Subject: New pool robot for next season

We build pool equipment that a large pool group sells under its own label. We need a corded robot that cleans the floor, walls and waterline of private pools and filters the dirt out on board. We plan on 10,000 a year. The group reopens our price every autumn, so this is a middle-market product: cost matters, but a robot that comes back full of water costs us more than a better part would.

It works in pools up to 12 m long and 5 m deep, in chlorinated or salt water, and dries in the sun. The submerged part must be IP68 and hold 0.5 bar from outside. Our poolside supply stays as it is, with the switch and the radio. It gives 24 V DC and 160 W through 18 m of floating three-core cable, 8 mm thick.

It should travel at 12 m/min or more and draw at least 14 m³/h off the floor. It should hold 3 litres of leaves and keep back dirt down to 0.15 mm. Drain covers that stand 10 mm proud must not stop it.

Owners are often elderly. Without the cable it may weigh 11 kg dry at most. They will haul it out with water still inside, so the handle must bear 200 N, and the water must run out by itself. Emptying the dirt and clearing hair from the pump must need no tools, and nobody should have to turn the robot over.

With the handle up, it has to fit our carton: 560 mm wide, 480 mm long and 540 mm high inside.

Our dealers do the repairs. Please keep wear parts within reach of a screwdriver.

The designer's answer:

**What the pool asks for**

The hard case is the wall. There the robot must carry its own weight by friction, so it should weigh almost nothing in water and be pushed against the tiles. The other cases are 0.5 bar on the dry room, 200 N on the handle, and a jam at full motor torque. The supply allows 160 / 24 = 6.7 A for everything.

**Layout**

One upright pump in the middle draws water through two floor inlets and two filters and throws it out of the top. The reaction presses the robot down, or on to the wall. At 24 m³/h through the duct's 42 cm² the jet runs at 1.6 m/s and pushes with 6.7 kg/s × 1.6 = 11 N. Floats trim the weight in water to about 3 N, so climbing needs a friction of 3 / 11 = 0.27.

| Choice | Taken | Alternative | Why it loses |
|---|---|---|---|
| Traction | Two gearmotors; a track links front and rear rollers | One driven roller a side, no track | Half the grip is driven: friction of 0.55 on the wall |
| | | Four gearmotors | (4 × 1 + 4.5) A × 24 V = 204 W |
| Filter | Two baskets, lifted out of the top | One tray underneath | The owner turns over a wet 9 kg machine |
| | | One double basket on top | At 2 × 72 mm wide it takes the pump's place |
| Dry room | One box for motors and board | Four sealed housings | Four covers and seven cable entries, against one and one |

The axles are 320 mm apart and the rollers 110 mm across, which makes the length 430 mm. The body is the same from both ends, so the robot reverses instead of turning round.

**Drive: the motor is stronger than the belt**

Each gearmotor gives 1.5 N m at 110 rpm. An XL belt from 14 to 36 teeth turns the roller at 43 rpm, or 14.8 m/min. Four equal roller pulleys carry both belt and track teeth.

If the whole 14 N of load stands on one side with a friction of 1, the rollers slip at a belt pull of 14 × 55 / 29 = 27 N. That takes 0.3 N m at the motor. At its peak of 1.7 N m the motor could pull 150 N on a belt good for about 50 N. The controller therefore reverses as soon as the encoder slows, but its current limit of 1.1 A still lets about 1.65 N m through. Before release that limit must come down to what gives 50 N × 11.3 mm = 0.57 N m, and be tried in a sudden jam.

The belt runs 34 mm outside the gearbox face. A plain acetal bush in the seal housing cuts the overhang to 21 mm. A belt pull of 27 N loads it with at most 27 × 34 / 13 = 71 N, or 1.8 MPa. A ball bearing would wear less, but it would have to be bonded to the shaft and would trap the seals.

A carrier plate with a raised rim, outside each track, holds that side's axle ends. Sliding it 1 mm either way sets the belt.

**Pump and dirt**

The three-blade propeller has a pitch of 45 mm. At 2,800 rpm without slip that is 2.1 m/s, or 32 m³/h. I expect 24, of which about 16 come through the inlets and the rest leaks in through gaps. The water power is about 22 W (2 kPa of suction plus the jet), against 82 W at the shaft.

Each basket holds about 1.9 litres up to the top of its mesh, which has 0.1 mm pores. A rubber flap shuts its inlet when the pump stops. Foam under the lid seals the rim.

The nozzles hang 9 mm above the floor and rise 5 mm against light springs. The track's soft lugs also run 9 mm above the floor, and roll over what they touch. The next fixed thing is the brush's base, at 12.5 mm. The brush's thin blades fold.

When the robot is lifted, rubber flaps open 24 windows in the floor and 30 in the end walls.

**Keeping 5 m of water out**

Each shaft has two lip seals in a turned 316 housing, which is screwed hard on the motor's face and leads heat to the water. An O-ring seals its flange and bonded washers its screws.

The box cover spans 98 mm between its screws. At 0.05 MPa each 20 mm strip with its rib carries 1 N/mm × 98² / 8 = 1.2 N m, or about 26 MPa at the rib's edge. Without ribs the 3 mm plate would bow by about 4 mm.

**The handle also trims the robot**

Foam in the handle's shoulders keeps the lift high, so that the robot lands on its rollers. Moving the handle moves that lift. Its pivots slide 42 mm each way in seven notches, and it locks every 24 degrees. A button on each pivot frees both locks.

Lifting puts 100 N on each pivot and at most 200 N × 452 mm / 4 = 23 N m on the grip. Webs inside the arch carry the moment from the grip into the legs.

**Materials and processes**

At 10,000 a year, moulds pay for nearly every plastic piece. Walls are mostly 2 to 3 mm, drafted along the mould's opening.

| Pieces | Material | Process |
|---|---|---|
| Chassis, body covers, deck, duct, handle | ASA, for the sun | injection moulding |
| Lids and panes | PC | injection moulding, welded |
| Side plates, motor box and cover, carriers, clamp | PP-GF30, for stiffness in water | injection moulding |
| Pulleys, sliders, catches, buttons | acetal | injection moulding |
| Propeller, lock rings | PA6-GF30 | injection moulding |
| Baskets, bails, nozzles | PP | injection moulding |
| Tracks, bumpers | TPU | injection moulding |
| Brush | EPDM | pressed and cured |
| Flaps, box gasket | EPDM, NBR | die-cut |
| Filter mesh | woven fabric | die-cut, welded |
| Roller tubes and hubs | PVC | sawn and bored; moulded |
| Roller sleeves, floats, basket seals | foam | sawn; moulded |
| Axles, seal housings, propeller knob | stainless 316 | turned |
| Nozzle springs | stainless 304 | coiled |
| Handle springs | stainless 316 | coiled |
| Control board | FR4 | reflowed |

Motors, belts, bushes, seals, gland and screws are bought.

**Cable**

The cable runs unbroken through a bell-mouthed guide in the deck, a ribbed clamp on the side plate and an M16 gland. The clamp takes the pull. Inside, the leads have loops, so that the box cover draws off 80 mm with everything plugged in.

**Assembly and service**

The motor box is closed and air-tested first, then screwed into the chassis. Side plates, axles, rollers, belts, tracks and carriers follow from the sides. Deck, lids and handle come down as one unit, and the side covers go on near the end. A dealer resets a belt with only a side cover off; the two bumpers that hide its axle screws are prised off first. The owner opens a lid, lifts the outlet panel off its four hooks with a fingertip and reaches the propeller; with a basket out, fingers also reach it from below. Hair wound on the shaft under the propeller is hard to reach even so, and a screw there would need a tool. A 16 mm knob therefore holds the propeller. With a finger on a blade the owner undoes it, lifts the 73 mm propeller out through the 75 mm duct and bares the 24 mm of shaft that lay under it. In use, the water's drag tightens the knob.

Nothing yet keeps the pump off while a basket or the panel is out, so safe reach is missed. Magnets in both baskets and on a stem under the panel, with sensors close by in the dry room, are to do it. The sensors' places have to be worked out, because the tower leaves only about 4 mm beside the pump motor, and they have to be tested beside the motor's own magnets.

A dealer changes shaft seals together with their housing. Its four screws also hold the motor, so the robot lies on its end while the pump's housing is off, and the box is air-tested again afterwards.

**Check against the brief**

| Target | Result | Verdict |
|---|---|---|
| Carton 560 × 480 × 540 mm | 503 × 430 × 481 mm | met |
| 11 kg dry | 9 kg, estimated | to be weighed |
| 24 V, 160 W | (4.5 + 2 × 1) A × 24 V = 156 W running, but 161 W with both gearmotors at their limit of 1.1 A; the pump's soft start would take up to 8 A (192 W), so the controller holds it to 6 A (6 × 24 = 144 W) and starts the gearmotors after it | missed by 1 W until that limit comes down, as the belt needs too; running draw and start to be tested on the supply |
| 12 m/min | 14.8 m/min at 24 V; about 13 after a drop of 2.7 V in 18 m of cable with 1.5 mm² cores, a size I assumed | met at 24 V; only 9% is left after the drop, so the buyer has to confirm the cores, and the speed is to be timed on the full cable |
| 14 m³/h off the floor | about 16 expected at 24 V, about 14 after the drop in the cable | to be tested; no margin left |
| 3 litres of dirt | about 3.8 | met |
| 0.15 mm dirt | 0.1 mm mesh | mesh met; foam seal to be tested |
| 10 mm drain covers | nozzles give way; 12.5 mm under the brush base | clearance met; climbing to be tested |
| Walls and waterline | friction of 0.27 needed at 24 V, about 0.35 after the drop in the cable | to be tested on wet tile; at the waterline each 0.1 litre of robot that rises out adds 1 N, so its highest reach has to be worked out |
| IP68, 0.5 bar | cover about 26 MPa | to be tested |
| 200 N on the handle | 23 N m at the grip | to be tested in every lock position |
| Drains by itself | 54 flapped windows | time to be tested |
| No tools, no turning over | lids, baskets, panel and the propeller's knob by hand | emptying met; clearing hair to be tested; keeping the pump off meanwhile missed |
| Wear parts by screwdriver | belts, tracks and rollers come off sideways, once the bumpers are prised off; with the top, the noses and the side plate off too, a drive's seal housing slides off whole, because its bush of 8.01 mm clears the 7.98 mm shaft and the pulley's cross pin slides out by hand; the pump's slides off over two flats, which drive the propeller where a pressed pin would trap the seals | met for belts, tracks and rollers, with reuse of the bumpers to be tested; changing the seal housings and the bush's wear to be tested |
| Pool 12 m long, 5 m deep | a mains supply must stand 3.5 m from the edge, and the floating cable slants down to the robot; to the far corner of a pool 7 m wide it takes 3.5 + √(6² + 7² + 5²) = 14 m from the middle of a long side, and 3.5 + √(12² + 3.5² + 5²) = 17 of its 18 m from the middle of an end | met from a long side, in pools up to 7 m wide; from an end, the cable's pull on the robot is to be tested |
| Chlorine, salt, sun | ASA outside, but for PC lids, TPU bumpers and tracks, foam rollers and acetal buttons, which need UV-stabilised grades; 316 shafts and housings | to be tested |
| Middle-market cost | | not costed; moulds and bought parts need quotes before release |

**Weak spots**

- The trim is delicate: 3 N is about 3% of the dry weight, so a heavier motor means new floats. The first robot has to be weighed under water.
- About a third of the pump's flow misses the inlets. If less than 14 m³/h is measured there, the gaps must be closed.
- The belt depends on the controller at a jam, which stays open until the current limit is lowered.
- The side plates are walls of the suction chamber and bow by an estimated 2 mm in use, even with a 19 mm rib along the upper edge.
- The nozzles' 304 springs may pit in salt pools, so they must change to 316 wire. The two springs that hold the handle's locks are coiled from 316 wire for that reason.

The model that follows doesn't have the magnets and sensors yet; they hold up its release.

design.py (build123d, millimetres) builds the pieces and their assembly, and ends with product, the parts list, where each made piece names the folder of its shop programs. Its other words: bodies: what moves as one, the first standing still; joins: how the copies of a body hold; joints: a tree, each at 0 in the pose drawn; stops: copies that meet at the end of a range; couples: gears, screws, belts and cables; followers: pushed along until they touch; rolls: how it runs on the floor; springs: their two ends; cables: drawn only; order: each copy with the way it comes from, and how far; show: about six seconds of the product at work; along: threaded on before the wire is fixed; limbs: a latch, tab or flap that bends as part of its piece; yearly: how many are made in a year; spec: the ratings, loads, sizes and flows of such a product; drives: what moves each axis. Part 1 of 3:

FILE: design.py
import math
from functools import cache

from build123d import *


# x runs along the rollers, the robot travels along y, and it is the same from both ends.
WALL = 2.5
DRAFT = 1.0
FINE_DRAFT = 0.6  # ribs, bosses and bores
SHUT_OFF = 3  # faces along which a mould's halves shut on each other
CORNER_R, ROOT_R = 1.2, 0.6  # inside corners between walls, and at the roots of ribs
SEAM = 0.5  # gap between two covers
GROOVE_W, GROOVE_DEEP = 1.0, 0.6
RIM_GAP = 0.3  # between the covers and the side plates

# Body: y, half width at the waist, top, bottom, lean of the flanks
HULL = [(0, 198, 281, 112, 3), (42, 198, 280, 113, 3), (84, 197, 277, 116, 3), (126, 192, 269, 122, 2), (168, 182, 257, 129, 0), (212, 169, 241, 136, -3)]
WAIST_Z = 160
CROWN_R, BELLY_R, HULL_TOP_R, HULL_LOW_R = 1200, 2400, 36, 28
NOSE_Y, NOSE_R, NOSE_EDGE = 207, 1500, 5
DECK_X, DECK_Y = 138, 82
FENDER_SEAM = [(0, 148), (40, 150), (80, 157), (120, 166), (152, 171)]  # between side cover and body: y, z
FENDER_SEAM_END = [(163, 169), (172, 158), (181, 143), (186, 125)]
NOSE_SEAM = [(82, 227), (132, 221), (170, 212), (210, 202)]
LATCH_SEAM_Y = 126
PANEL_X, TAB_R = 81, 10
TRAY_T, HATCH_X, HATCH_Y = 2, 77, 57
HOOK_Y, HOOK_Z, HOOK_W, HOOK_T, HOOK_BARB = 30, 264, 8, 1.5, 0.7
CABLE_AT, CABLE_D, CABLE_HOLE, GUIDE_LOW = (-103, 0), 8, 11, 262
OUTLET_D, OUTLET_BORE, OUTLET_LOW, OUTLET_HUB, VANES, VANE_T = 80, 72, 267, 15, 14, 1.8
DECK_SCREW, LUG_T, LUG_W = (124, 22, 260), 1.8, 14

# Mouth and grille: half width, bottom, top, corner radius
MOUTH = (156, 147, 228, 31)
THROAT = (148, 151, 220, 27)
MOUTH_CROWN = 1300
LOUVRE_Y, LOUVRE_DEEP, LOUVRE_PITCH, LOUVRE_T, LOUVRES = 175, 5, 8, 2, 8
MULLION_PITCH, MULLION_PAIR = 64, 5
NOSE_SCREW_Y, NOSE_SCREWS = 190, [(41, 247.5), (122, 241)]  # x, and z under the head
VENT_AT, VENT_D = (183, 232), 7
GRILLE_SCREWS = [(142, 176), (142, 195)]
WEEP_Y, WEEP_D, WEEPS = 186, 2, (-144, -124, -88, -53, -18, 18, 53, 88, 124, 144)

# Lids
LID_REAR_X, LID_FRONT_X, LID_FRONT_Y, LID_BOW, LID_CORNER = 175, 158, 180, 5, 8
LID_PROUD, LID_LAP, LID_RIM, LID_LEDGE, LID_UNDER = 1.9, 3, 6, 11.5, 2.7
PANE_T, LABEL_Y, LABEL, PANE_GATE_W, GATE_ROOM = 2.2, 147, (74, 17), 10, 0.5
HINGE_Y, HINGE_Z, HINGE_PIN, LID_OPEN = 50, 254.5, 6, 100
NECK_X, NECK_T, NECK_R, NECK_W, NECK_HUB, NECK_BOW = 146, 4.2, 36, 9, 3.3, 81.5
CATCH_W, CATCH_T, CATCH_BARB, CATCH_BACK, CATCH_BEND, CATCH_ROOT = 16, 2, 1.6, 58, 6, 254
LIFT_AT, LIFT_SIZE, LIFT_SLOPE, LIFT_SKEW = (171, 132, 256), (20, 16, 2.2), 13, 10
KNUCKLE_X, KNUCKLE_Y, STUD_AT = 100, 95, (156, 130)
FOAM_LOW, FOAM_LAP, FOAM_SQUEEZE, FOAM_APRON, WEIR_SQUEEZE = 6.7, 2.5, 1.8, 6.5, 1.2

# Side covers: x, then the top's middle z, the hump's corner, its foot, the ledge's z at LEDGE_Y, the tip's y and its radius
FENDER = [(230, 123, (80, 128), (85, 126), 93, 194, 26), (196, 146, (77, 155), (93, 144), 113, 201, 36), (164, 161, (74, 174), (99, 150), 122, 202, 40)]
COVER_X, COVER_R, COVER_IN, COVER_LOW, LEDGE_Y, COVER_EDGE = 228, 2100, 167, 48, 180, 3.5
TRACK_ROOM_X, TRACK_ROOM_Z = 209, 90
COVER_NOTCH = (-28, 56, 54)  # from y, to y, up to z
SKIRT_Y, SKIRT_PROUD = 135, 1.2
COVER_SCREW = (200, 30, 112)
BUMPER_AT, BUMPER_D, BUMPER_T, BUMPER_SKIRT, BUMPER_ARC = (167, 61), 64, 9, 10, 100
BUMPER_PEG, BUMPER_PEG_R = 6, 19

# Handle, in its own plane: x and height of the seam, slope of the section, width, depth of the arch, depth of the shell
PIVOT_Z, HANDLE_LEAN, HANDLE_DOWN = 190, 12, 107
HANDLE = [(226, 0, 0, 40, 13, 14), (227, 20, -3, 40, 13, 14), (231, 55, -6, 41, 13, 15), (235, 98, -4, 42, 12, 16), (235, 138, 3, 43, 12, 16), (231, 168, 13, 44, 12, 16), (227, 182, 19, 45, 12, 16),
          (223, 193, 24, 52, 16, 31), (208, 215, 39, 56, 17, 36), (183, 238, 53, 56, 17, 35), (148, 257, 70, 56, 18, 32), (112, 265, 83, 56, 19, 30)]
CHANNEL = [(178, 44.7), (193, 47.8), (215, 52.4), (238, 55.2), (257, 56)]  # height, width
HANDLE_WALL, HANDLE_DRAFT, FLOAT_PLAY = 2.4, 4, 0.2
COLLAR = [(85, 19, 249, 283), (92, 23, 247, 287), (103, 26, 246, 294.5), (120, 28, 244, 295)]  # x, half width, bottom, top
GRIP_W, GRIP_LOW, GRIP_HIGH = 33, 251, 281
HANDLE_SCREWS = [(38, 220, 7.5), (190, 212, 11)]  # height, x under the head, and the well
WEB, WEB_Y, WEB_T = [(120, 285), (152, 269), (184, 240), (200, 200)], 16.8, 3.5  # x and height of its edge
SEAM_CORNER_Z, SEAM_CORNER_R = 270.5, 8
BULGE_AT, BULGE_D, BULGE_SLOPE, HANDLE_VENT_Z, HANDLE_VENT_D = (222, 196), 42, 22, 276, 7
SLOT_L, SLOT_W, RIM_L, RIM_W, RIM_X, SLOT_BACK = 116, 16, 146, 42, 206, 197
SLIDER_L, SLIDE, HANDLE_SKEW = 32, 42, 12
NOTCH_PITCH, NOTCH_W, LOCK_DEEP, LOCK_POCKETS, DOG_W, DOG_R = 14, 6, 2.5, 15, 2.8, (10.5, 14)
CAP_D, CAP_H, CAP_SKIRT, CAP_GRIP, CAP_BARB, CAP_TRAVEL = 32, 9, 4, 13, 0.4, 3
RING_D, RING_X, TONGUE_X, HUB_X, SPRING_X = 32, 207.3, 211, 213, 216
TONGUE_W, JOURNAL_D, CATCH_BACK_X = 6, 15, 185.5
PIVOT_SLEEVE_D, PIVOT_SLEEVE_L, PIVOT_SLEEVE_X = 10, 30, SLOT_BACK + LOCK_DEEP
SHOULDER_SCREWS, SHOULDER_TAB_X = [(-56, 138), (0, 138), (56, 138)], 189

# Rollers and tracks
AXLE_Y, ROLLER_D, AXLE_D, AXLE_HALF, AXLE_TAP, AXLE_TAP_DEEP, AXLE_CHAMFER = 160, 110, 12, 216, 5, 13, 0.8
AXLE_Z, AXLE_FLAT = ROLLER_D / 2, 1.5
SLEEVE_IN, SLEEVE_L = 13, 142
TUBE_D, TUBE_WALL, TUBE_L, TUBE_SEAT, TUBE_SEAT_L, SLEEVE_BORE = 63, 2.5, 143, 58.4, 17, 62
HUB_D, HUB_T, HUB_RIB, HUB_SPIGOT, KEYS = 70, 3, 4, 16, 6
BUSH_D, BUSH_L, BUSH_FLANGE, BUSH_SEAT = 14, 15, 20, 13.95
PULLEY_X, BELT_X, STEP_X, TRACK_X, TRACK_W = 164, 172, 178, 181, 22
TRACK_TEETH, TRACK_SPAN, TRACK_IN, TRACK_T, TRACK_LUG, TRACK_TOOTH, TRACK_SHORT = 16, 21, 36.8, 4, 5, 3, 3
PULLEY_FLANGE, PULLEY_R, CAP_LEAD = 80, 1, 0.8
XL_PITCH, XL_W, XL_TEETH, XL_BACK, XL_LAND, XL_DEEP = 5.08, 9.5, 81, 0.78, 0.25, 1.27  # belt 162 XL 037
MOTOR_TEETH, ROLLER_TEETH = 14, 36
CARRIER_X, CARRIER_T, CARRIER_DEEP, CARRIER_EYE, CARRIER_SHIFT, CARRIER_TOP = 209, 3, 6.5, 18, 1, 84
PEDESTAL_AT, PEDESTAL_L, PEDESTAL_W, PEDESTAL_WALL, CARRIER_SCREW_PITCH = (76, 67), 40, 18, 2.2, 22

# Chassis
TUB_X, TUB_Y, FLOOR_Z, TUB_TOP, ARCH_R, WEIR_X = 158, 170, 16, 235, 59, 141
PLATE_SCREWS = [(80, 22), (146, 119.5), (173, 227)]
RIB_Y, RIB_Z, RIB_T, RIB_H = (72, 120, 154), (126, 156, 218), 1.7, 6  # on the side plates
TOP_RIB_T, TOP_RIB_H = 2.2, 19
INLET_Y, INLET_L, INLET_W, INLET_R = 80, 150, 21, 3
NOZZLE_Z, NOZZLE_H, NOZZLE_TRAVEL, NOZZLE_SCREW_X, NOZZLE_WELL, SPRING_SEAT_Z = 9, 34, 5, 88, 8.5, 31
DISH_L, DISH_W, DISH_H, DISH_RAMP = 199, 31, 5, 40
DISH_TOP = NOZZLE_Z + DISH_H + NOZZLE_TRAVEL
DRAIN_W, DRAIN_H, DRAIN_Z, DRAINS, DRAIN_PITCH = 14, 22, 183, 15, 17
BAY_X, BAY_Y, BAY_TOP, DRAIN_PEGS = 132, 159, 207.5, (-120, -60, 0, 60, 120)
FLAP_T, FLAP_PEG, DRAIN_PEG_Z, STAKE_D, STAKE_H = 1.5, 4, 201.5, 7, 2
FLOOR_DRAINS, FLOOR_DRAIN_Y, FLOOR_DRAIN, FLOOR_BAR = (-109, -63, -21, 21, 63, 109), 31, (32, 22), 3
BRUSH_L, BRUSH_W, BRUSH_T, BRUSH_CLEAR, BRUSH_PEG, BRUSH_PEGS = 284, 24, 2, 2, 6, (-120, -72, -24, 24, 72, 120)
BRUSH_ROW, BRUSH_PITCH, BRUSH_BLADE = 5, 10, (8, 1.1)
BASKET_AT, BASKET_TILT, BASKET_L, BASKET_W, BASKET_WALL, BASKET_HAT = (93, 127.5), 14, 276, 72, 2, 12
LEAD_IN, GUIDE_TOP, GUIDE_X, GUIDE_Y = 6, 168, 110, 120

# Motor box
BOX_X, BOX_Y, BOX_WALL, BOX_CORNER_R, BOX_ROOF, TOWER_D, TOWER_ROOF = 138, 41, 3, 1.5, 97, 70, 200
BASE_Z, GASKET_T, GASKET_SET, FLANGE_X, FLANGE_Y = 27, 2, 1.6, 153, 53
RIM_Z = BASE_Z + BOX_WALL + GASKET_SET
BOX_SCREWS = [(x, y) for x in (-125, -75, -25, 25, 75, 125) for y in (-49, 49)] + [(x, y) for x in (-147.5, 147.5) for y in (-43.5, 43.5)] + [(-147.5, -5), (147.5, 5)]
BOX_FEET = [(x, y) for x in (-102, 102) for y in (-60, 60)]
MOTOR_Z, MOTOR_D, MOTOR_GEAR, MOTOR_CAN, MOTOR_ENCODER, MOTOR_PCD = 75, 36, 39.5, 57, 14, 28
SHAFT_D, SHAFT_TAP, DRIVE_SHAFT, DRIVE_HUB, PIN_D, PIN_L, PIN_Z = 8, 9, 40, 14, 3, 16, 1.7
SEAL_D, SEAL_W, PILOT_D, PILOT_H, BEARING_W, BEARING_SEAT = 14, 4, 16, 2, 5, 15.99  # the drives' bush is pressed into this seat
DRIVE_BUSH = SHAFT_D + 0.06, PILOT_D + 0.04  # bore and outside; pressed in, the bore closes to about 8.01
SEAL_BOSS_D, SEAL_LIP, SEAL_LIP_D, SEAL_FLANGE_T, O_RING = 20.4, 1, 10, 3, 1.5
GASKET_W = 4
DRIVE_SHAFT_PLAY = 0.02  # ground to f7, so that the support bearing slides on
PUMP_D, PUMP_L, PUMP_PCD, PUMP_SHAFT, PUMP_HUB, PUMP_TAB_Y = 63, 96, 40, 56, 20, 20
PUMP_FLAT, KNOB_D, KNOB_H, KNOB_L = 1, 16, 8, 8
DUCT_BORE, DUCT_LOW, DUCT_FOOT_R, DUCT_FOOT_Z, DUCT_LEGS, DUCT_LEG_W = 75, 228, 32, 214, (0, 90, 180, 270), 13
PROP_D, PROP_HUB, PROP_PITCH, PROP_SWEEP, BLADES, BLADE_T = 73, 16, 45, 84, 3, 2.2
GLAND_AT, GLAND_THREAD, GLAND_RING, GLAND_RING_SET = (-124, -20), 10, 1, 0.8
CLAMP_AT, CLAMP_W, CLAMP_SCREW, CLAMP_BITE = (20, 200), 14, 10.5, 1.6
FLOAT_X, FLOAT_SIZE, FLOAT_PEG_Y, FLOAT_PEG_H = 78, (68, 110, 112), 22, 14  # they leave about 3 N of weight in water
BOARD_L, BOARD_W, BOARD_T, BOARD_Z, BOARD_HOLES = 150, 70, 1.6, 38, [(x, y) for x in (-70, 0, 70) for y in (-30, 30)]

PX, NX, PY, NY, PZ, NZ = (1, 0, 0), (-1, 0, 0), (0, 1, 0), (0, -1, 0), (0, 0, 1), (0, 0, -1)
BOTH = (1, -1)
FAR = 400


def tan(degrees):
    return math.tan(math.radians(degrees))


def polar(r, degrees):
    return r * math.cos(math.radians(degrees)), r * math.sin(math.radians(degrees))


def across(y):
    """The plane across the robot at y: x to the right, z up."""
    return Plane((0, y, 0), x_dir=PX, z_dir=NY)


def rod(at, way, d, long, draft=0.0):
    """A boss, pin or hole that starts at a point and narrows by its draft."""
    plane = Plane(at, z_dir=way)
    return Solid.make_cone(d / 2, d / 2 - long * tan(draft), long, plane) if draft else Solid.make_cylinder(d / 2, long, plane)


def brick(xs, ys, zs):
    return Solid.make_box(*(abs(b - a) for a, b in (xs, ys, zs)), Plane((min(xs), min(ys), min(zs))))


def pad(at, way, along, long, wide, high, r=0.0, draft=FINE_DRAFT):
    """A drafted rib, pad or pocket on a rectangle whose length lies along the given direction."""
    with BuildPart() as feature:
        with BuildSketch(Plane(at, x_dir=along, z_dir=way)):
            if r >= wide / 2:
                SlotOverall(long, wide)
            elif r:
                RectangleRounded(long, wide, r)
            else:
                Rectangle(long, wide)
        extrude(amount=high, taper=draft)
    return feature.part.solid()


def prism(plane, points, deep):
    """A polygon drawn out from its plane."""
    return Solid.extrude(Face(Wire.make_polygon([plane.from_local_coords(p) for p in points])), plane.z_dir * deep)


def wedge(plane, wide, deep, lean=SHUT_OFF):
    """A slab drawn out from a plane: so wide at the plane's origin, and widening along its y."""
    return prism(plane, [(s * (wide / 2 + v * tan(lean)), v) for s, v in ((-1, -30), (1, -30), (1, 90), (-1, 90))], deep)


def turned(points, axis=Axis.Z):
    """A solid of revolution from (radius, height) points."""
    with BuildPart() as feature:
        with BuildSketch(Plane.XZ):
            Polygon(*points, align=None)
        revolve(axis=axis)
    return feature.part.solid()


def inside_corners(part):
    """The edges along which two faces meet in a sharp hollow corner."""
    met, corners = {}, ShapeList()
    for face in part.faces():
        for edge in face.edges():
            normal = face.normal_at(edge @ 0.5)
            if edge in met and normal.cross(met[edge]).dot(edge % 0.5) < -0.5:
                corners.append(edge)
            met[edge] = normal
    return corners


def corner(half, high, crown, r, lean, waist):
    """Where a crowned top runs into a leaning flank through a radius: the radius's start, middle and end."""
    z = high - r
    for _ in range(8):
        x = half - (z - waist) * tan(lean) - r * math.hypot(1, tan(lean))
        z = high - crown + math.sqrt((crown - r) ** 2 - x * x)
    top = math.degrees(math.acos(x / (crown - r)))
    return [(x + u, z + v) for u, v in (polar(r, a) for a in (lean, (lean + top) / 2, top))]


def arch(plane, half, high, crown, r, lean, waist, way=1):
    """The top of a section from flank to flank, or with way = -1 its bottom."""
    a, b, c = [(x, way * z) for x, z in corner(half, way * high, crown, r, way * lean, way * waist)]
    points = [plane.from_local_coords((way * x, z)) for x, z in (a, b, c, (0, high), (-c[0], c[1]), (-b[0], b[1]), (-a[0], a[1]))]
    return [Edge.make_three_point_arc(*points[k:k + 3]) for k in (0, 2, 4)]


def section(plane, half, low, high, crown, belly, r_high, r_low, lean=0, waist=0):
    """A closed section with a crowned top and bottom, straight flanks and round corners."""
    top, bottom = arch(plane, half, high, crown, r_high, lean, waist), arch(plane, half, low, belly, r_low, lean, waist, -1)
    return Wire([*top, Edge.make_line(top[-1] @ 1, bottom[0] @ 0), *bottom, Edge.make_line(bottom[-1] @ 1, top[0] @ 0)])


def between(rows, count):
    """Rows at even steps on curves that pass through the given rows and never overshoot them."""
    steps = [math.dist(a, b) for a, b in zip(rows, rows[1:])]
    rates = [[(v - u) / h for u, v in zip(a, b)] for a, b, h in zip(rows, rows[1:], steps)]
    slopes = [rates[0], *([2 * p * q / (p + q) if p * q > 0 else 0 for p, q in zip(a, b)] for a, b in zip(rates, rates[1:])), rates[-1]]
    out = []
    for i in range(count):
        s, k = i * sum(steps) / (count - 1), 0
        while k < len(steps) - 1 and s > steps[k]:
            s, k = s - steps[k], k + 1
        t, h = s / steps[k], steps[k]
        out.append([(1 + 2 * t) * (1 - t) ** 2 * a + t * (1 - t) ** 2 * h * p + t * t * (3 - 2 * t) * b + t * t * (t - 1) * h * q for a, b, p, q in zip(rows[k], rows[k + 1], slopes[k], slopes[k + 1])])
    return out


def pilot(d):
    """The core hole of a thread-forming screw."""
    return round(0.8 * d, 1)


# ---------------------------------------------------------------- the body's skin


@cache
def hull(inset=0.0):
    """The body from nose to nose, its surface moved in by inset."""
    rows = [(-y, *rest) for y, *rest in HULL[:0:-1]] + HULL
    sections = []
    for k, (y, half, top, low, lean) in enumerate(rows):
        a, b = rows[max(k - 1, 0)], rows[min(k + 1, len(rows) - 1)]
        side, roof, belly = (inset * math.hypot(1, (b[i] - a[i]) / (b[0] - a[0])) for i in (1, 2, 3))
        sections.append(section(across(y), half - side, low + belly, top - roof, CROWN_R - inset, BELLY_R - inset, HULL_TOP_R - inset, HULL_LOW_R - inset, lean, WAIST_Z))
    return Solid.make_loft(sections)


def nose_plan(inset=0.0):
    """All that lies behind the bowed front face."""
    with BuildPart() as plan:
        with BuildSketch():
            with Locations((0, NOSE_R - NOSE_Y)):
                Circle(NOSE_R - inset)
            Rectangle(FAR + 100, FAR + 100, mode=Mode.INTERSECT)
        extrude(amount=FAR)
    return plan.part


@cache
def nose_body(inset=0.0):
    """The front of the hull, closed by its bowed face with a round edge."""
    with BuildPart() as nose:
        add(hull(inset))
        add(brick((-FAR, FAR), (-FAR, 2 - DECK_Y), (0, FAR)), mode=Mode.INTERSECT)
        add(nose_plan(inset), mode=Mode.INTERSECT)
        fillet(nose.faces().sort_by(Axis.Y)[0].edges(), NOSE_EDGE - inset)
    return nose.part


@cache
def under_seam(gap=0.0):
    """All that lies under the seam between the side covers and the body."""
    half = [(y + gap * (y > FENDER_SEAM[-1][0]), z + gap) for y, z in FENDER_SEAM + FENDER_SEAM_END]
    end = half[-1]
    with BuildPart() as room:
        with BuildSketch(Plane.YZ):
            with BuildLine():
                Spline(*[(-y, z) for y, z in half[:0:-1]], *half)
                Polyline(end, (end[0], 0), (-end[0], 0), (-end[0], end[1]))
            make_face()
        extrude(amount=FAR, both=True)
    return room.part


@cache
def lid_plan(inset=0.0, rear=None):
    """The front lid's outline drawn out upward; rear moves its inner edge."""
    back = -DECK_Y - (SEAM + inset if rear is None else rear)
    taper = (LID_REAR_X - LID_FRONT_X) / (LID_FRONT_Y - DECK_Y)
    near, far = LID_REAR_X - inset + (back + DECK_Y) * taper, LID_FRONT_X - inset * (1 - taper)
    with BuildPart() as plan:
        with BuildSketch(Plane.XY.offset(PIVOT_Z)) as outline:
            with BuildLine():
                Polyline((-far, inset - LID_FRONT_Y), (-near, back), (near, back), (far, inset - LID_FRONT_Y))
                ThreePointArc((far, inset - LID_FRONT_Y), (0, inset - LID_FRONT_Y - LID_BOW), (-far, inset - LID_FRONT_Y))
            make_face()
            fillet(outline.vertices().group_by(Axis.Y)[0], max(LID_CORNER - inset, 2))
            fillet(outline.vertices().group_by(Axis.Y)[-1], 2)
        extrude(amount=FAR - PIVOT_Z, dir=PZ)
    return plan.part


def mouth(y, grow=0.0):
    """The section of the funnel that leads from the front face back to the grille."""
    t = (max(-y, LOUVRE_Y) - TUB_Y) / (NOSE_Y - TUB_Y)
    half, low, high, r = (a + t * (b - a) for a, b in zip(THROAT, MOUTH))
    return section(across(y), half + grow, low - grow, high + grow, MOUTH_CROWN + grow, MOUTH_CROWN + grow, r + grow, r + grow)


@cache
def funnel(grow=0.0):
    """Behind the louvres it runs on as a collar, drafted the other way."""
    return Solid.make_loft([mouth(5 - TUB_Y, grow + 0.2 * (1 - grow)), mouth(-LOUVRE_Y, grow), mouth(-NOSE_Y - 5, grow)], ruled=True)


def nose_screw_places():
    return [(s * x, -NOSE_SCREW_Y, z) for x, z in NOSE_SCREWS for s in BOTH]


def make_nose():
    with BuildPart() as seams:
        with BuildSketch(Plane.YZ):
            with BuildLine():
                upper = Spline(*[(-y, z + GROOVE_W / 2) for y, z in NOSE_SEAM])
                lower = Spline(*[(-y, z - GROOVE_W / 2) for y, z in NOSE_SEAM])
                Line(upper @ 0, lower @ 0)
                Line(upper @ 1, lower @ 1)
            make_face()
            with Locations((-LATCH_SEAM_Y, NOSE_SEAM[1][1] + 1)):
                Rectangle(GROOVE_W, 60, align=(Align.CENTER, Align.MIN))
        extrude(amount=FAR, both=True)
        add(nose_body(GROOVE_DEEP), mode=Mode.SUBTRACT)
    with BuildPart() as room:
        add(nose_body(WALL))
        add([brick((x - 4, x + 4), (y + 4, -NOSE_Y), (z - 2, FAR)) for x, y, z in nose_screw_places()], mode=Mode.SUBTRACT)  # pads under the screws
    with BuildPart() as nose:
        add(nose_body())
        add(brick((-FAR, FAR), (-DECK_Y - SEAM, 0), (0, FAR)), mode=Mode.SUBTRACT)
        add(room.part, mode=Mode.SUBTRACT)
        add(under_seam(SEAM), mode=Mode.SUBTRACT)
        add(lid_plan(LID_LAP, -10) & brick((-FAR, FAR), (-FAR, FAR), (NOSE_SEAM[0][1] + 5, FAR)), mode=Mode.SUBTRACT)
        add(funnel() & brick((-FAR, FAR), (-FAR, -NOSE_SCREW_Y), (0, FAR)), mode=Mode.SUBTRACT)
        add(seams.part, mode=Mode.SUBTRACT)
        for x, y, z in nose_screw_places():
            add([rod((x, y, z), PZ, 4.8, 10), rod((x, y, z + 1), NZ, 2.5, 5)], mode=Mode.SUBTRACT)
        add([rod((s * (LID_FRONT_X - 6), -VENT_AT[0], VENT_AT[1]), (s, 0, 0), VENT_D, 40) for s in BOTH], mode=Mode.SUBTRACT)  # air leaves here as it sinks
    return nose.part


def make_grille():
    middle = (THROAT[1] + THROAT[2]) / 2
    with BuildPart() as bars:
        for k in range(LOUVRES):
            add(pad((0, -LOUVRE_Y, middle + (k - (LOUVRES - 1) / 2) * LOUVRE_PITCH), NY, PX, FAR, LOUVRE_T, LOUVRE_DEEP, draft=DRAFT))
        add([pad((k * MULLION_PITCH + s * MULLION_PAIR / 2, -LOUVRE_Y, middle), NY, PZ, 100, LOUVRE_T, LOUVRE_DEEP - 1.5, draft=DRAFT) for k in range(-2, 3) for s in BOTH])
        add([rod((s * x, -LOUVRE_Y, z), way, 8, long, FINE_DRAFT) for x, z in GRILLE_SCREWS for s in BOTH for way, long in ((NY, 5.5), (PY, LOUVRE_Y - TUB_Y))])
        add([rod((s * x, -TUB_Y, z), NY, pilot(3.5), 12) for x, z in GRILLE_SCREWS for s in BOTH], mode=Mode.SUBTRACT)
        add(funnel(1), mode=Mode.INTERSECT)
    with BuildPart() as grille:
        add(funnel(2))
        add([rod((x, y, z - 2), NZ, 5.6, z - middle, -FINE_DRAFT) for x, y, z in nose_screw_places()])
        add(funnel(), mode=Mode.SUBTRACT)
        add(nose_plan(WALL + 0.3), mode=Mode.INTERSECT)
        add(brick((-FAR, FAR), (-TUB_Y, 0), (0, FAR)), mode=Mode.SUBTRACT)
        add(bars.part)
        add(pad((0, -LOUVRE_Y, DRAIN_PEG_Z - 4), PY, PX, 2 * BAY_X - 6, LOUVRE_T, LOUVRE_Y - BAY_Y - FLAP_T, draft=DRAFT))  # keeps the drain flap on its pegs
        add([rod((x, y, z), NZ, pilot(2.2), 14) for x, y, z in nose_screw_places()], mode=Mode.SUBTRACT)
        add([rod((x, -WEEP_Y, middle - 15), NZ, WEEP_D, 40) for x in WEEPS], mode=Mode.SUBTRACT)
    return grille.part


@cache
def panel_plan(grow=0.0):
    """The outline of the outlet panel with its tab, drawn out upward."""
    x, y = CABLE_AT
    with BuildPart() as plan:
        with BuildSketch(Plane.XY.offset(PIVOT_Z)) as outline:
            Rectangle(2 * (PANEL_X + grow), FAR)
            with Locations((x / 2, y)):
                SlotCenterToCenter(-x, 2 * (TAB_R + grow))
            fillet([v for v in outline.vertices() if abs(v.X + PANEL_X + grow) < 1 and abs(v.Y) < 2 * TAB_R], 6 - grow)
        extrude(amount=FAR - PIVOT_Z)
    return plan.part


def make_deck():
    """A frame with a sunken tray for the outlet panel; the propeller is reached through its hatch."""
    edge, r = PANEL_X + SEAM / 2, CABLE_D / 2 + 0.4
    with BuildPart() as room:
        add(hull(WALL))
        add(panel_plan(3) - hull(WALL + TRAY_T), mode=Mode.SUBTRACT)
        add(rod((*CABLE_AT, GUIDE_LOW), PZ, 2 * (r + 2.8), 16, -DRAFT), mode=Mode.SUBTRACT)
        add([rod((s * DECK_SCREW[0], t * DECK_SCREW[1], DECK_SCREW[2]), PZ, 7.5, 20, -FINE_DRAFT) for s in BOTH for t in BOTH], mode=Mode.SUBTRACT)
        add([pad((0, t * (HATCH_Y + 3), HOOK_Z), PZ, PX, 2 * DECK_X + 9, 1.3, 20, draft=-FINE_DRAFT) for t in BOTH], mode=Mode.SUBTRACT)
        add([pad((s * (edge + 1.1), t * HOOK_Y, HOOK_Z), PZ, PY, HOOK_W + 8, 2, 13, draft=-FINE_DRAFT) for s in BOTH for t in BOTH], mode=Mode.SUBTRACT)  # for the panel's hooks
    with BuildPart() as deck:
        add(hull())
        add(pad((0, 0, 250), PZ, PX, 2 * DECK_X - SEAM, 2 * DECK_Y, 50, draft=0), mode=Mode.INTERSECT)
        add(room.part, mode=Mode.SUBTRACT)
        add(panel_plan(SEAM / 2) - hull(WALL), mode=Mode.SUBTRACT)
        add([pad((0, 0, HOOK_Z), PZ, PX, 2 * HATCH_X, 2 * HATCH_Y, 30, 8, 0), *[brick((-edge + 0.05, edge - 0.05), (t * HOOK_Y - HOOK_W / 2 - 1, t * HOOK_Y + HOOK_W / 2 + 1), (HOOK_Z + 6, FAR)) for t in BOTH]], mode=Mode.SUBTRACT)
        add([pad((0, t * DECK_Y, HOOK_Z), PZ, PX, 20, 10, 30, 3, 0) for t in BOTH], mode=Mode.SUBTRACT)  # with a lid open, a fingertip lifts the panel here
        add(Pos(*CABLE_AT, GUIDE_LOW) * turned([(0, 0), (r + 1.6, 0), (r + 0.4, 2), (r, 6), (r + 0.3, 10), (r + 1.3, 13), (0, 13)]), mode=Mode.SUBTRACT)  # bell-mouthed guide of the cable
        add([rod((s * DECK_SCREW[0], t * DECK_SCREW[1], DECK_SCREW[2]), PZ, pilot(3.5), 12) for s in BOTH for t in BOTH], mode=Mode.SUBTRACT)
    return deck.part


def hook_slab(end):
    """The tapered slab that two of the panel's hooks are cut from."""
    return wedge(Plane((-FAR, end * HOOK_Y, HOOK_Z + 8), x_dir=PY, z_dir=PX), HOOK_W, 2 * FAR)


def make_outlet_panel():
    x = PANEL_X - SEAM / 2
    tip, low = x + SEAM + 0.1 + HOOK_BARB, HOOK_Z - 4
    hook = [(x - 0.05, 276.5), (x + 0.1, HOOK_Z + 0.3), (tip, HOOK_Z - 0.6), (tip, HOOK_Z - 1), (x - 0.2, low), (x + 0.2 - HOOK_T, low), (x - 0.2 - HOOK_T, 276.5)]
    with BuildPart() as ways:
        add(turned([(OUTLET_HUB / 2, OUTLET_LOW - 1), (OUTLET_BORE / 2, OUTLET_LOW - 1), (OUTLET_BORE / 2 + 1.5, 276), (OUTLET_D / 2 + 1, 282), (0, 282), (0, 279), (OUTLET_HUB / 2 - 0.4, 279)]))
        add([pad((*polar(OUTLET_D / 4 + 3, a), OUTLET_LOW), PZ, (*polar(1, a), 0), OUTLET_D / 2, VANE_T, 11, draft=DRAFT) for a in (k * 360 / VANES for k in range(VANES))], mode=Mode.SUBTRACT)
    with BuildPart() as panel:
        add(hull())
        add(panel_plan(-SEAM / 2) & brick((-FAR, FAR), (-DECK_Y, DECK_Y), (250, FAR)), mode=Mode.INTERSECT)
        add(hull(WALL) - rod((0, 0, OUTLET_LOW), PZ, OUTLET_BORE + 2 * WALL + 1, 16, -12), mode=Mode.SUBTRACT)
        add(ways.part, mode=Mode.SUBTRACT)
        add([rod((0, 0, OUTLET_LOW), PZ, OUTLET_HUB - 4.6, 9.5, DRAFT), rod((*CABLE_AT, GUIDE_LOW), PZ, CABLE_HOLE, 30)], mode=Mode.SUBTRACT)
        fillet(inside_corners(panel.part).filter_by(lambda edge: edge.length > OUTLET_HUB), CORNER_R)  # under the face: round the ring, and in the hub
        fillet(inside_corners(panel.part).filter_by(lambda edge: edge.length > 5), 0.5)  # the vanes' ends
        add([prism(across(FAR), [(s * u, v) for u, v in hook], 2 * FAR) & hook_slab(t) for s in BOTH for t in BOTH])
        fillet(inside_corners(panel.part).filter_by(lambda edge: edge.length > 5 and OUTLET_D / 2 + 5 < abs(edge.center().X) < x - 1), ROOT_R)
    return panel.part


def rim(inset=0.0):
    """The raised rim round the handle's slot."""
    with BuildPart() as boss:
        add(pad((RIM_X - inset, 0, PIVOT_Z), NX, PY, RIM_L - 2 * inset, RIM_W - 2 * inset, 16, RIM_W, draft=-12))
        fillet(boss.faces().sort_by(Axis.X)[-1].edges(), 3.5 - inset)
    return boss.part


def shoulder_plan():
    return prism(Plane.XY, [(DECK_X + SEAM / 2, -DECK_Y), (RIM_X + 10, DRAFT - DECK_Y), (RIM_X + 10, DECK_Y - DRAFT), (DECK_X + SEAM / 2, DECK_Y)], FAR)


def pin_socket(x, end, grow, draft):
    """The block that hangs from a shoulder and carries a lid's pin."""
    return pad((x, end * HINGE_Y, HINGE_Z + 20), PX, PZ, 50 + 2 * grow, HINGE_PIN + 4 + 2 * grow, 50, FAR, draft)


def notches():
    """The handle's seven places, cut in the back of the slot's walls."""
    return [pad((SLOT_BACK, y, PIVOT_Z), PX, PZ, SLOT_W + 2 * WALL + 2, NOTCH_W, LOCK_DEEP + 0.2) for y in range(-SLIDE, SLIDE + 1, NOTCH_PITCH)]


def under_shoulder(gap):
    """All that lies under a shoulder's lower edge, which falls inward."""
    return under_seam(gap).rotate(Axis((HULL[0][1], 0, FENDER_SEAM[0][1]), NY), SHUT_OFF)


def make_shoulder():
    x, y, z = DECK_SCREW
    with BuildPart() as inner:
        for s in BOTH:
            add(pin_socket(NECK_X + NECK_T + 0.5, s, 0, -FINE_DRAFT))
            add(pad((NECK_X, s * HINGE_Y, HINGE_Z + 20), PX, PZ, 30, HINGE_PIN + 1.4, 50), mode=Mode.SUBTRACT)
            add(rod((NECK_X, s * HINGE_Y, HINGE_Z), PX, HINGE_PIN + 0.6, 50, FINE_DRAFT), mode=Mode.SUBTRACT)
            add(pad((x - 7, s * y, z - LUG_T / 2 - 0.1), PX, PY, LUG_W, LUG_T, 80, draft=-FINE_DRAFT))  # lug under the deck
            add(pad((x - 8, s * y, z), PX, PY, 4.2, 10, 10), mode=Mode.SUBTRACT)
            ribs = Part() + [pad((x - 7, s * y + t * (LUG_W / 2 - 0.7), z + 9), PX, PZ, 20, 1.2, 70, draft=-FINE_DRAFT) for t in BOTH]  # blind channels let no water past the side plate
            add(ribs - prism(across(FAR), [(x - 8, z + 2), (DECK_X + 1, z + 9), (DECK_X + 1, FAR), (x - 8, FAR)], 2 * FAR))
        add(hull(WALL / 2), mode=Mode.INTERSECT)
    with BuildPart() as tabs:  # behind the side cover
        add([pad((SHOULDER_TAB_X, v, w + 14), PX, PZ, 40, 20, 8, 3) for v, w in SHOULDER_SCREWS])
        add(under_shoulder(SEAM + WALL), mode=Mode.INTERSECT)
        add(under_shoulder(SEAM - 0.05) & brick((SHOULDER_TAB_X + 3, FAR), (-FAR, FAR), (0, FAR)), mode=Mode.SUBTRACT)
        add([rod((SHOULDER_TAB_X, v, w), PX, 4.5, 3) for v, w in SHOULDER_SCREWS], mode=Mode.SUBTRACT)
    with BuildPart() as shoulder:
        add(hull())
        add(shoulder_plan(), mode=Mode.INTERSECT)
        add(rim())
        add(hull(WALL), mode=Mode.SUBTRACT)
        add(rim(WALL) + rod((RIM_X - 10, 0, PIVOT_Z), NX, 1, 12), mode=Mode.SUBTRACT)
        add(under_shoulder(SEAM), mode=Mode.SUBTRACT)
        add(inner.part)
        add(pad((SLOT_BACK, 0, PIVOT_Z), PX, PY, SLOT_L + 2 * WALL, SLOT_W + 2 * WALL, RIM_X - SLOT_BACK - 1, SLOT_W, draft=-DRAFT))
        add([pad((SLOT_BACK, 0, PIVOT_Z), PX, PY, SLOT_L, SLOT_W, 12, SLOT_W, draft=-FINE_DRAFT), *notches()], mode=Mode.SUBTRACT)
        add(tabs.part)
        fillet(inside_corners(shoulder.part).filter_by_position(Axis.X, RIM_X - WALL - 0.1, RIM_X), CORNER_R)  # behind the slot's walls
        for root in (lambda p: WAIST_Z < p.Z < 240 and p.X < SLOT_BACK + 1,  # of the rim
                     lambda p: p.Z < WAIST_Z and p.X < SLOT_BACK - 0.5,  # the tabs
                     lambda p: p.Z > 240 and abs(p.Y) > HINGE_Y - HINGE_PIN,  # the pins' sockets
                     lambda p: p.Z > 240 and abs(abs(p.Y) - y) < LUG_W / 2 - 1):  # the lugs
            fillet(inside_corners(shoulder.part).filter_by(lambda edge: edge.length > 9 and root(edge.center())), ROOT_R)
    return shoulder.part


@cache
def fender(inset=0.0):
    """The side cover's body, from its bowed face inward."""
    sections = []
    for k, (x, middle, hump, foot, ledge, tip, r) in enumerate(FENDER):
        drop, low = inset * (1.2, 1.1, 1.05)[k], COVER_LOW + inset - 2 * k
        x -= 2 * bool(inset) * (k == 2)
        fall = (foot[1] - ledge) / (LEDGE_Y - foot[0])
        half = [(hump[0] - inset / 4, hump[1] - drop), (foot[0] - inset / 4, foot[1] - drop), (tip - inset, ledge - drop - fall * (tip - inset - LEDGE_Y)), (tip - inset, low)]
        with BuildSketch(Plane.YZ.offset(x)) as outline:
            with BuildLine():
                Polyline(*half, *[(-y, z) for y, z in half[::-1]])
                ThreePointArc(half[0], (0, middle - drop), (-half[0][0], half[0][1]))
            make_face()
            fillet([v for v in outline.vertices() if abs(v.X) > LEDGE_Y and v.Y > AXLE_Z], r - inset)
        sections.append(outline.sketch.face().outer_wire())
    with BuildPart() as body:
        add(Solid.make_loft(sections))
        with Locations((COVER_X - COVER_R, 0)):
            Cylinder(COVER_R - inset, 2 * FAR, rotation=(0, 0, 180), mode=Mode.INTERSECT)
        fillet(body.faces().sort_by(Axis.X)[-1].edges().filter_by(lambda e: e.center().Z > COVER_LOW + inset + 1), COVER_EDGE - inset)
    return body.part


def cover_face(y):
    return COVER_X - COVER_R + math.sqrt(COVER_R ** 2 - y * y)


def bumper_place(end):
    """On the bowed face, with its skirt at the lower corner."""
    y = end * BUMPER_AT[0]
    return Pos(cover_face(y), y, BUMPER_AT[1]) * Rot(0, 0, math.degrees(math.asin(y / COVER_R))) * Plane((0, 0, 0), x_dir=(0, *polar(1, bumper_turn(end))), z_dir=PX).location


def bumper_turn(end):
    """The way that a bumper's skirt points at that end, in degrees from +y toward +z."""
    return -90 + end * (90 - BUMPER_ARC / 2)


def bumper_pegs():
    return [polar(BUMPER_PEG_R, a) for a in (115, 180, 245)]


def track_room():
    with BuildPart() as room:
        with BuildSketch(Plane.XZ) as outline:
            Polygon((0, 0), (TRACK_ROOM_X, 0), (TRACK_ROOM_X, TRACK_ROOM_Z), (COVER_IN + 5, TRACK_ROOM_Z + 3), (COVER_IN, TRACK_ROOM_Z + 20), (COVER_IN, FAR), (0, FAR), align=None)
            fillet([v for v in outline.vertices() if TRACK_ROOM_Z - 1 < v.Y < TRACK_ROOM_Z + 5], 8)
        extrude(amount=FAR, both=True)
    return room.part


def make_side_cover():
    x, y, z = COVER_SCREW
    a, b, top = COVER_NOTCH
    hump = FENDER[0][2][0]
    with BuildPart() as upstand:
        add(hull())
        add(brick((COVER_IN - 1, FAR), (-FAR, FAR), (0, FAR)), mode=Mode.INTERSECT)
        add(under_seam(), mode=Mode.INTERSECT)
    with BuildPart() as skirt:  # the step along the lower edge
        add(brick((COVER_X - 7, FAR), (-SKIRT_Y, SKIRT_Y), (COVER_LOW + 0.2, top - 0.2)))
        with Locations((COVER_X - COVER_R, 0)):
            Cylinder(COVER_R + SKIRT_PROUD, 2 * FAR, rotation=(0, 0, 180), mode=Mode.INTERSECT)
    with BuildPart() as cover:
        add(fender())
        add([upstand.part, skirt.part])
        add(fender(WALL), mode=Mode.SUBTRACT)
        add(hull(WALL), mode=Mode.SUBTRACT)
        add(track_room(), mode=Mode.SUBTRACT)
        fillet(inside_corners(cover.part).filter_by(lambda edge: abs(edge.center().Z - COVER_LOW - WALL) < 1 and edge.length > SKIRT_Y), CORNER_R)  # behind the lower edge
        fillet(inside_corners(cover.part).filter_by(lambda edge: edge.center().Z > z and abs(edge.center().Y) > hump + WALL), CORNER_R)  # where the upstand's wings leave the ledge
        add(prism(Plane.YZ, [(a - 4, COVER_LOW - 5), (a + 4, top), (b - 8, top), (b + 8, COVER_LOW - 5)], FAR), mode=Mode.SUBTRACT)
        for s in BOTH:
            centre = (s * BUMPER_AT[0], BUMPER_AT[1])
            sector = [centre, *[(centre[0] + u, centre[1] + v) for u, v in (polar(70, bumper_turn(s) + k * (BUMPER_ARC / 2 + 1)) for k in (-1, 0, 1))]]
            add(prism(Plane.YZ, sector, FAR) - rod((0, *centre), PX, BUMPER_D - 9, FAR), mode=Mode.SUBTRACT)  # room for the bumper's skirt
            add([rod((bumper_place(s) * Pos(u, v, -WALL / 2)).position - Vector(3, 0, 0), PX, BUMPER_PEG, 6) for u, v in bumper_pegs()], mode=Mode.SUBTRACT)
            end, shift = (AXLE_HALF, s * AXLE_Y, AXLE_Z), 2 * CARRIER_SHIFT
            add(pad(end, NX, PY, CARRIER_EYE + 3 + shift, CARRIER_EYE + 3, AXLE_HALF - CARRIER_X + 1, FAR, -DRAFT), mode=Mode.SUBTRACT)
            add(pad(end, PX, PY, 15 + shift, 15, cover_face(AXLE_Y) - AXLE_HALF - 1.2, FAR, -FINE_DRAFT))  # bears on the axle's end
            add([pad(end, PX, PY, AXLE_TAP + 0.5 + shift, AXLE_TAP + 0.5, 3, FAR, 0), pad((AXLE_HALF + 3, *end[1:]), PX, PY, 11 + shift, 11, 5, FAR, -DRAFT)], mode=Mode.SUBTRACT)
            add(rod((x, s * y, z), PX, 11.4, COVER_X - x - 1, -FINE_DRAFT))
            fillet(inside_corners(cover.part).filter_by(lambda edge: math.dist((s * y, z), tuple(edge @ 0.5)[1:]) < 7), ROOT_R)
            add([rod((x, s * y, z), PX, 3.8, WALL), rod((x + WALL, s * y, z), PX, 7.4, 30, -FINE_DRAFT)], mode=Mode.SUBTRACT)
    return cover.part


def make_bumper():
    r = BUMPER_D / 2
    with BuildPart() as bumper:
        with BuildSketch(Plane.XZ) as profile:
            Polygon((0, 0), (r, 0), (r, 1.4), (r - 3.6, BUMPER_T), (0, BUMPER_T), align=None)
            fillet(profile.vertices().group_by(Axis.Y)[-1].sort_by(Axis.X)[-1], 7)
        revolve(axis=Axis.Z)
        add(turned([(0, 0), (r - 3.2, 0), (r - 6, BUMPER_T - 4.5), (r - 9, BUMPER_T - 3), (0, BUMPER_T - 3)]), mode=Mode.SUBTRACT)
        with BuildSketch(Plane.XZ.rotated((0, 0, -BUMPER_ARC / 2))):  # the skirt wraps the cover's corner
            Polygon((r - 3.2, 0), (r, 0), (r - 0.3, -BUMPER_SKIRT), (r - 2.9, -BUMPER_SKIRT), align=None)
        revolve(axis=Axis.Z, revolution_arc=BUMPER_ARC)
        peg, barb = BUMPER_PEG / 2, -WALL - 0.4
        for u, v in bumper_pegs():  # barbed pegs
            add(Pos(u, v) * turned([(0, -6), (peg - 0.3, -6), (peg + 0.7, barb - 0.4), (peg + 0.7, barb), (peg, barb), (peg + 0.15, BUMPER_T - 2), (0, BUMPER_T - 2)]))
            add(rod((u, v, -6), PZ, 3, BUMPER_T + 3, FINE_DRAFT), mode=Mode.SUBTRACT)
    return bumper.part


def hull_layer(outer, inner, plan):
    """A layer of the hull's top within an outline."""
    return (hull(outer) & plan) - hull(inner)


def neck_slab(side):
    """The drafted slab that a lid's arm is cut from."""
    return prism(across(0), [(side * (NECK_X + NECK_T / 2) + s * (NECK_T / 2 + (z - HINGE_Z) * tan(FINE_DRAFT)), z) for s, z in ((-1, 200), (1, 200), (1, 300), (-1, 300))], FAR)


def neck_point(r, a):
    """A point of the arm: r from the hinge, and a degrees below the level."""
    return -HINGE_Y - polar(r, a)[0], HINGE_Z - polar(r, a)[1]


NECK_TOP, NECK_HEEL = HINGE_Z + 36, (NECK_HUB + 3.4 - HINGE_Y, HINGE_Z - NECK_R - NECK_W + 2)


def neck_inside():
    """The arm's inner edge: down from above the lid, round the bow, and up the leg to the hub."""
    y, z = neck_point(NECK_R, SHUT_OFF)
    with BuildLine() as edge:
        Line((y - (NECK_TOP - z) * tan(SHUT_OFF), NECK_TOP), (y, z))
        ThreePointArc((y, z), neck_point(NECK_R, 45), neck_point(NECK_R, NECK_BOW))
        Line(neck_point(NECK_R, NECK_BOW), (-HINGE_Y - NECK_HUB, HINGE_Z))
    return edge.edges()


def neck_flare(side):
    """A slab as thick as the arm at the middle of its bow, which widens toward the hinge and upward."""
    plane = Plane((side * (NECK_X + NECK_T / 2), *neck_point(NECK_R, 45)), x_dir=PX, z_dir=(0, -1, 1))
    return wedge(plane.offset(-FAR / 2), NECK_T, FAR, SHUT_OFF * math.sqrt(2))


def neck_window(side):
    """The room over an arm, which notches the lid's inner edge."""
    with BuildPart() as window:
        with BuildSketch(Plane.YZ):
            with BuildLine():
                add(inside := neck_inside())
                Polyline(inside[-1] @ 1, (-HINGE_Y - NECK_HUB, NECK_TOP), inside[0] @ 0)
            make_face()
        extrude(amount=FAR, both=True)
        add(neck_flare(side), mode=Mode.INTERSECT)
    return window.part


def gooseneck(side):
    """The arm that reaches from the lid under the deck to its pin."""
    outer, back = NECK_R + NECK_W, (NECK_HUB - HINGE_Y, HINGE_Z)
    with BuildPart() as arm:
        with BuildSketch(Plane.YZ.offset(side * (NECK_X + NECK_T / 2))):
            with BuildLine():
                add(inside := neck_inside())
                ThreePointArc(inside[-1] @ 1, (-HINGE_Y, HINGE_Z + NECK_HUB), back)
                Polyline(back, NECK_HEEL, neck_point(outer, 90))
                ThreePointArc(neck_point(outer, 90), neck_point(outer, 45), neck_point(outer, 0))
                Polyline(neck_point(outer, 0), (-HINGE_Y - outer - 0.7, NECK_TOP), inside[0] @ 0)
            make_face()
        extrude(amount=NECK_T, both=True)
        add(neck_slab(side), mode=Mode.INTERSECT)
        add(rod((side * (NECK_X + 1), -HINGE_Y, HINGE_Z), (side, 0, 0), HINGE_PIN, 13))
    return arm.part


CATCH_Y = TUB_Y + 3.2  # inner face of the lid's catch
LIP_Z = TUB_TOP - 3.2
CATCH_HEEL = LIP_Z - 0.1
CATCH_NOSE, CATCH_TIP = CATCH_HEEL - CATCH_BARB / tan(CATCH_BACK), LIP_Z - 3 * CATCH_BARB


def lift_plane(side):
    """The underside of a finger tab, which stands out level while the flank falls away under it; x runs along the lid's edge."""
    x, y, z = LIFT_AT
    return Plane((side * x, -y, z), x_dir=(side * tan(LIFT_SKEW), *polar(1, LIFT_SLOPE)), z_dir=(0, *polar(1, 90 + LIFT_SLOPE)))


def catch_slab():
    """The tapered slab that the lid's catch is cut from."""
    return wedge(Plane((0, 0, CATCH_ROOT - 7), x_dir=PX, z_dir=NY), CATCH_W, FAR)


def make_lid():
    pane_room = lid_plan(LID_RIM) + pad((0, LID_RIM - LID_FRONT_Y - LID_BOW, PIVOT_Z), PZ, PX, PANE_GATE_W + 4, 2 * GATE_ROOM, 100, 0.4, 0)  # with a pocket for the stub of the pane's gate
    with BuildPart() as lid:
        add(hull_layer(-LID_PROUD, LID_UNDER, lid_plan()))
        add(hull(-0.1) - lid_plan(LID_LAP + 0.5, 3), mode=Mode.SUBTRACT)  # the flange lies on the nose
        add(pane_room - hull(PANE_T - LID_PROUD), mode=Mode.SUBTRACT)
        add(lid_plan(LID_LEDGE), mode=Mode.SUBTRACT)
        add([neck_window(s) for s in BOTH], mode=Mode.SUBTRACT)  # windows over the arms
        add([gooseneck(s) & hull(1.5) for s in BOTH])
        y = -CATCH_Y
        catch = [(y - CATCH_T - 0.4, CATCH_ROOT), (y - 0.3, CATCH_ROOT), (y, CATCH_HEEL), (y + CATCH_BARB, CATCH_NOSE), (y, CATCH_TIP), (y - CATCH_T + 0.4, CATCH_TIP)]
        add(prism(Plane.YZ.offset(-CATCH_W), catch, 2 * CATCH_W) & catch_slab())  # catch: it holds about 18 N, 5 N of them against the foam seal, and lets go at 10 N on each tab
        for s in BOTH:  # two-lobed finger tabs
            long, wide, thick = LIFT_SIZE
            with BuildSketch(lift_plane(s)):
                RectangleRounded(long, wide, 3.5)
                with Locations((0, -s * wide / 2)):
                    Circle(2.5, mode=Mode.SUBTRACT)
            extrude(amount=thick, taper=LIFT_SLOPE + 2)
    return lid.part


def make_pane():
    with BuildPart() as pane:
        add(hull_layer(-LID_PROUD, PANE_T - LID_PROUD, lid_plan(LID_RIM + 0.2)))
        add(pad((0, -LABEL_Y, PIVOT_Z), PZ, PX, *LABEL, 100, 2, 0) - hull(0.4 - LID_PROUD), mode=Mode.SUBTRACT)  # recess for the label
        knuckles = [pad((x, -KNUCKLE_Y, PIVOT_Z), PZ, PX, long, 5, 100, 2, 0) for x, long in ((-KNUCKLE_X, 14), (0, 9), (KNUCKLE_X, 14))]
        studs = [rod((s * STUD_AT[0], -STUD_AT[1], PIVOT_Z), PZ, 7, 100) for s in BOTH]
        add([hull_layer(-LID_PROUD - 1.2, 1 - LID_PROUD, plan) for plan in knuckles + studs])  # here it is welded
    return pane.part


# ---------------------------------------------------------------- the handle, about its pivots


@cache
def handle_rows(inset=0.0):
    """The stations of one leg, with its round end at the pivot."""
    x, _, _, wide, deep_in, deep_out = HANDLE[0]
    r = wide / 2 - inset
    rows = [(x, -r * math.sin(math.radians(a)), 0, 2 * r * math.cos(math.radians(a)), deep_in - inset, deep_out - inset) for a in (78, 65, 50, 35, 18)]
    for k, row in enumerate(HANDLE):
        a, b = HANDLE[max(k - 1, 0)], HANDLE[min(k + 1, len(HANDLE) - 1)]
        run = math.dist(a[:2], b[:2])
        rows.append((*row[:3], row[3] - 2 * inset, *(row[i] - inset * math.hypot(1, (b[i] - a[i]) / run) for i in (4, 5))))
    return between(rows, 40)

def channel_width(h, wide, inset):
    """Inside, the arch widens more slowly than outside, so that its core draws out."""
    for (h0, w0), (h1, w1) in zip(CHANNEL, CHANNEL[1:]):
        if h0 < h <= h1:
            return min(wide, w0 + (w1 - w0) * (h - h0) / (h1 - h0) - 2 * inset)
    return wide


def handle_plane(x, h, slope, side):
    """The plane across the leg: up in it is outward for side = 1, inward for -1."""
    u, v = polar(side, slope)
    return Plane((x, 0, h), x_dir=PY, z_dir=Vector(PY).cross(Vector(u, 0, v)))


@cache
def handle_half(side, inset=0.0, past=0.0):
    """One leg's outer half (side = 1) or inner half (-1); with an inset, the room in it, which runs past the seam."""
    sections = []
    for x, h, slope, wide, deep_in, deep_out in handle_rows(inset):
        plane, deep = handle_plane(x, h, slope, side), deep_out if side > 0 else deep_in
        wide = channel_width(h, wide, inset) if side < 0 < inset else wide
        r = min((0.62 if side > 0 else 0.4) * (deep + inset) - inset, 0.36 * wide)
        top = arch(plane, wide / 2, deep, 3 * wide, r, HANDLE_DRAFT, 0)
        base = SEAM / 4 - past
        a, b = (plane.from_local_coords((s * (wide / 2 - base * tan(HANDLE_DRAFT)), base)) for s in BOTH)
        sections.append(Wire([Edge.make_line(a, top[0] @ 0), *top, Edge.make_line(top[-1] @ 1, b), Edge.make_line(b, a)]))
    return Solid.make_loft(sections)


def grip_section(x, half, low, high, r):
    return section(Plane.YZ.offset(x), half, low, high, 4 * half, 4 * half, r, r)


@cache
def collar(inset=0.0):
    """The end of the arch that closes the float's housing, between grip and shell."""
    rows = [(x + inset * (1, 0.6, 0, 0.4)[k], half - inset, low + inset * (1, 1, 1.2, 1.45)[k], high - inset) for k, (x, half, low, high) in enumerate(COLLAR)]
    return Solid.make_loft([grip_section(*row, 0.55 * row[1]) for row in between(rows, 11)])


def grip_bore(inset):
    """One half of the grip's hollow, from the middle web outward."""
    bore = Solid.make_loft([grip_section(x, GRIP_W / 2 - inset - less, GRIP_LOW + inset + less, GRIP_HIGH - inset - less, 11 - inset - less) for x, less in ((inset / 2, 1), (COLLAR[2][0], 0))], ruled=True)
    return bore.fillet(CORNER_R, bore.faces().sort_by(Axis.X)[0].edges())


def bulge(inset=0.0):
    """The round end of the float's housing, on the inner side of a leg."""
    r, deep = BULGE_D / 2 - inset, 17 - inset
    return Plane((BULGE_AT[0], 0, BULGE_AT[1]), x_dir=PY, z_dir=(-polar(1, BULGE_SLOPE)[0], 0, -polar(1, BULGE_SLOPE)[1])).location * turned([(0, 8 - inset), (r, 8 - inset), (r - 1.5, deep - 4), (r - 5, deep - 1), (0, deep)])


def web_room(y, deep, grow=0.0):
    """All that lies under the edge of the arch's webs, from y on."""
    edge = [(x + grow, h + grow) for x, h in WEB]
    return prism(across(y + deep), [(0, edge[-1][1]), (0, edge[0][1]), *edge], deep)


def seam_corner(grow=0.0):
    """The radius between the collar's face and the seam, right across the leg."""
    x, r = COLLAR[-1][0], SEAM_CORNER_R
    return brick((x - 1, x + r), (-FAR, FAR), (SEAM_CORNER_Z - r - 1.5, SEAM_CORNER_Z)) - rod((x + r - 0.1, -FAR, SEAM_CORNER_Z), PY, 2 * (r - grow), 2 * FAR)


def well_foot(x, well):
    """Where a drilled well ends, so that the screw's head bears in the drill's cone at x."""
    return x - (well - 6.5) / 2 / tan(59)


def make_handle_arch():
    end = COLLAR[-1][0]
    beyond = brick((end - 2, FAR), (-FAR, FAR), (-FAR, FAR))
    with BuildPart() as room:
        add(handle_half(-1, HANDLE_WALL, 2) & brick((end - 1, FAR), (-FAR, FAR), (-FAR, FAR)))
        add(bulge(HANDLE_WALL))
        add(rod((HUB_X, 0, 0), PX, 21, SPRING_X - HUB_X), mode=Mode.SUBTRACT)  # seat of the spring
        add([rod((x + WALL, 0, h), NX, well + 3.6, 20, -FINE_DRAFT) for h, x, well in HANDLE_SCREWS], mode=Mode.SUBTRACT)
    with BuildPart() as webs:  # they carry the lifting moment from the collar into the channel
        add([collar(HANDLE_WALL / 2), handle_half(-1, HANDLE_WALL / 2, 30) & beyond & web_room(-FAR, 2 * FAR)])
        add(Part() + [pad((COLLAR[0][0], s * WEB_Y, GRIP_LOW), PX, PZ, 120, WEB_T, WEB[-1][0] - COLLAR[0][0], draft=0.55) for s in BOTH], mode=Mode.INTERSECT)
    with BuildPart() as leg:
        add(handle_half(-1) & beyond)
        add([collar(), bulge()])
        add(Solid.extrude(Face(grip_section(0, GRIP_W / 2, GRIP_LOW, GRIP_HIGH, 11)), (COLLAR[1][0], 0, 0)))
        add([room.part, collar(HANDLE_WALL + 0.3), grip_bore(HANDLE_WALL - 0.2)], mode=Mode.SUBTRACT)
        add(webs.part)
        fillet(inside_corners(leg.part).filter_by(lambda edge: edge.length > 25 and abs(abs(edge.center().Y) - WEB_Y) < WEB_T), ROOT_R)
        fillet(inside_corners(leg.part).filter_by(lambda edge: edge.length > 25 and abs(edge.center().Z - HANDLE_SCREWS[0][0]) < 10), ROOT_R)  # the lower boss
        add([seam_corner() & pad((end - 1, s * (COLLAR[-1][1] - 1.3), SEAM_CORNER_Z), PX, PZ, 40, 2.2, 10) for s in BOTH])
        add([brick((TONGUE_X, HUB_X + 1.5), (-TONGUE_W / 2, TONGUE_W / 2), (s * 7, s * (RING_D / 2 - 1))) for s in BOTH])  # turns the lock ring, and rocks in it
        add([rod((HUB_X - 1, 0, 0), PX, PIVOT_SLEEVE_D + 0.6, 3), rod((HUB_X + 2, 0, 0), PX, PIVOT_SLEEVE_D + 0.6, 5, -HANDLE_SKEW)], mode=Mode.SUBTRACT)  # flared, so that the handle can stand diagonally
        for h, x, well in HANDLE_SCREWS:
            foot = (well_foot(x, well), 0, h)
            add([rod(foot, NX, well, 16), rod(foot, PX, well, (well - 3) / 2 / tan(59), 59), rod((x, 0, h), PX, 3.8, 4)], mode=Mode.SUBTRACT)  # a drilled well
    with BuildPart() as handle:
        add(leg.part)
        mirror(about=Plane.YZ)
    return handle.part


CAP_X = HANDLE[0][0] + HANDLE[0][5] + 1
CAP_STOP_X = CAP_X - CAP_SKIRT - CAP_TRAVEL
PIVOT_END = PIVOT_SLEEVE_X + PIVOT_SLEEVE_L
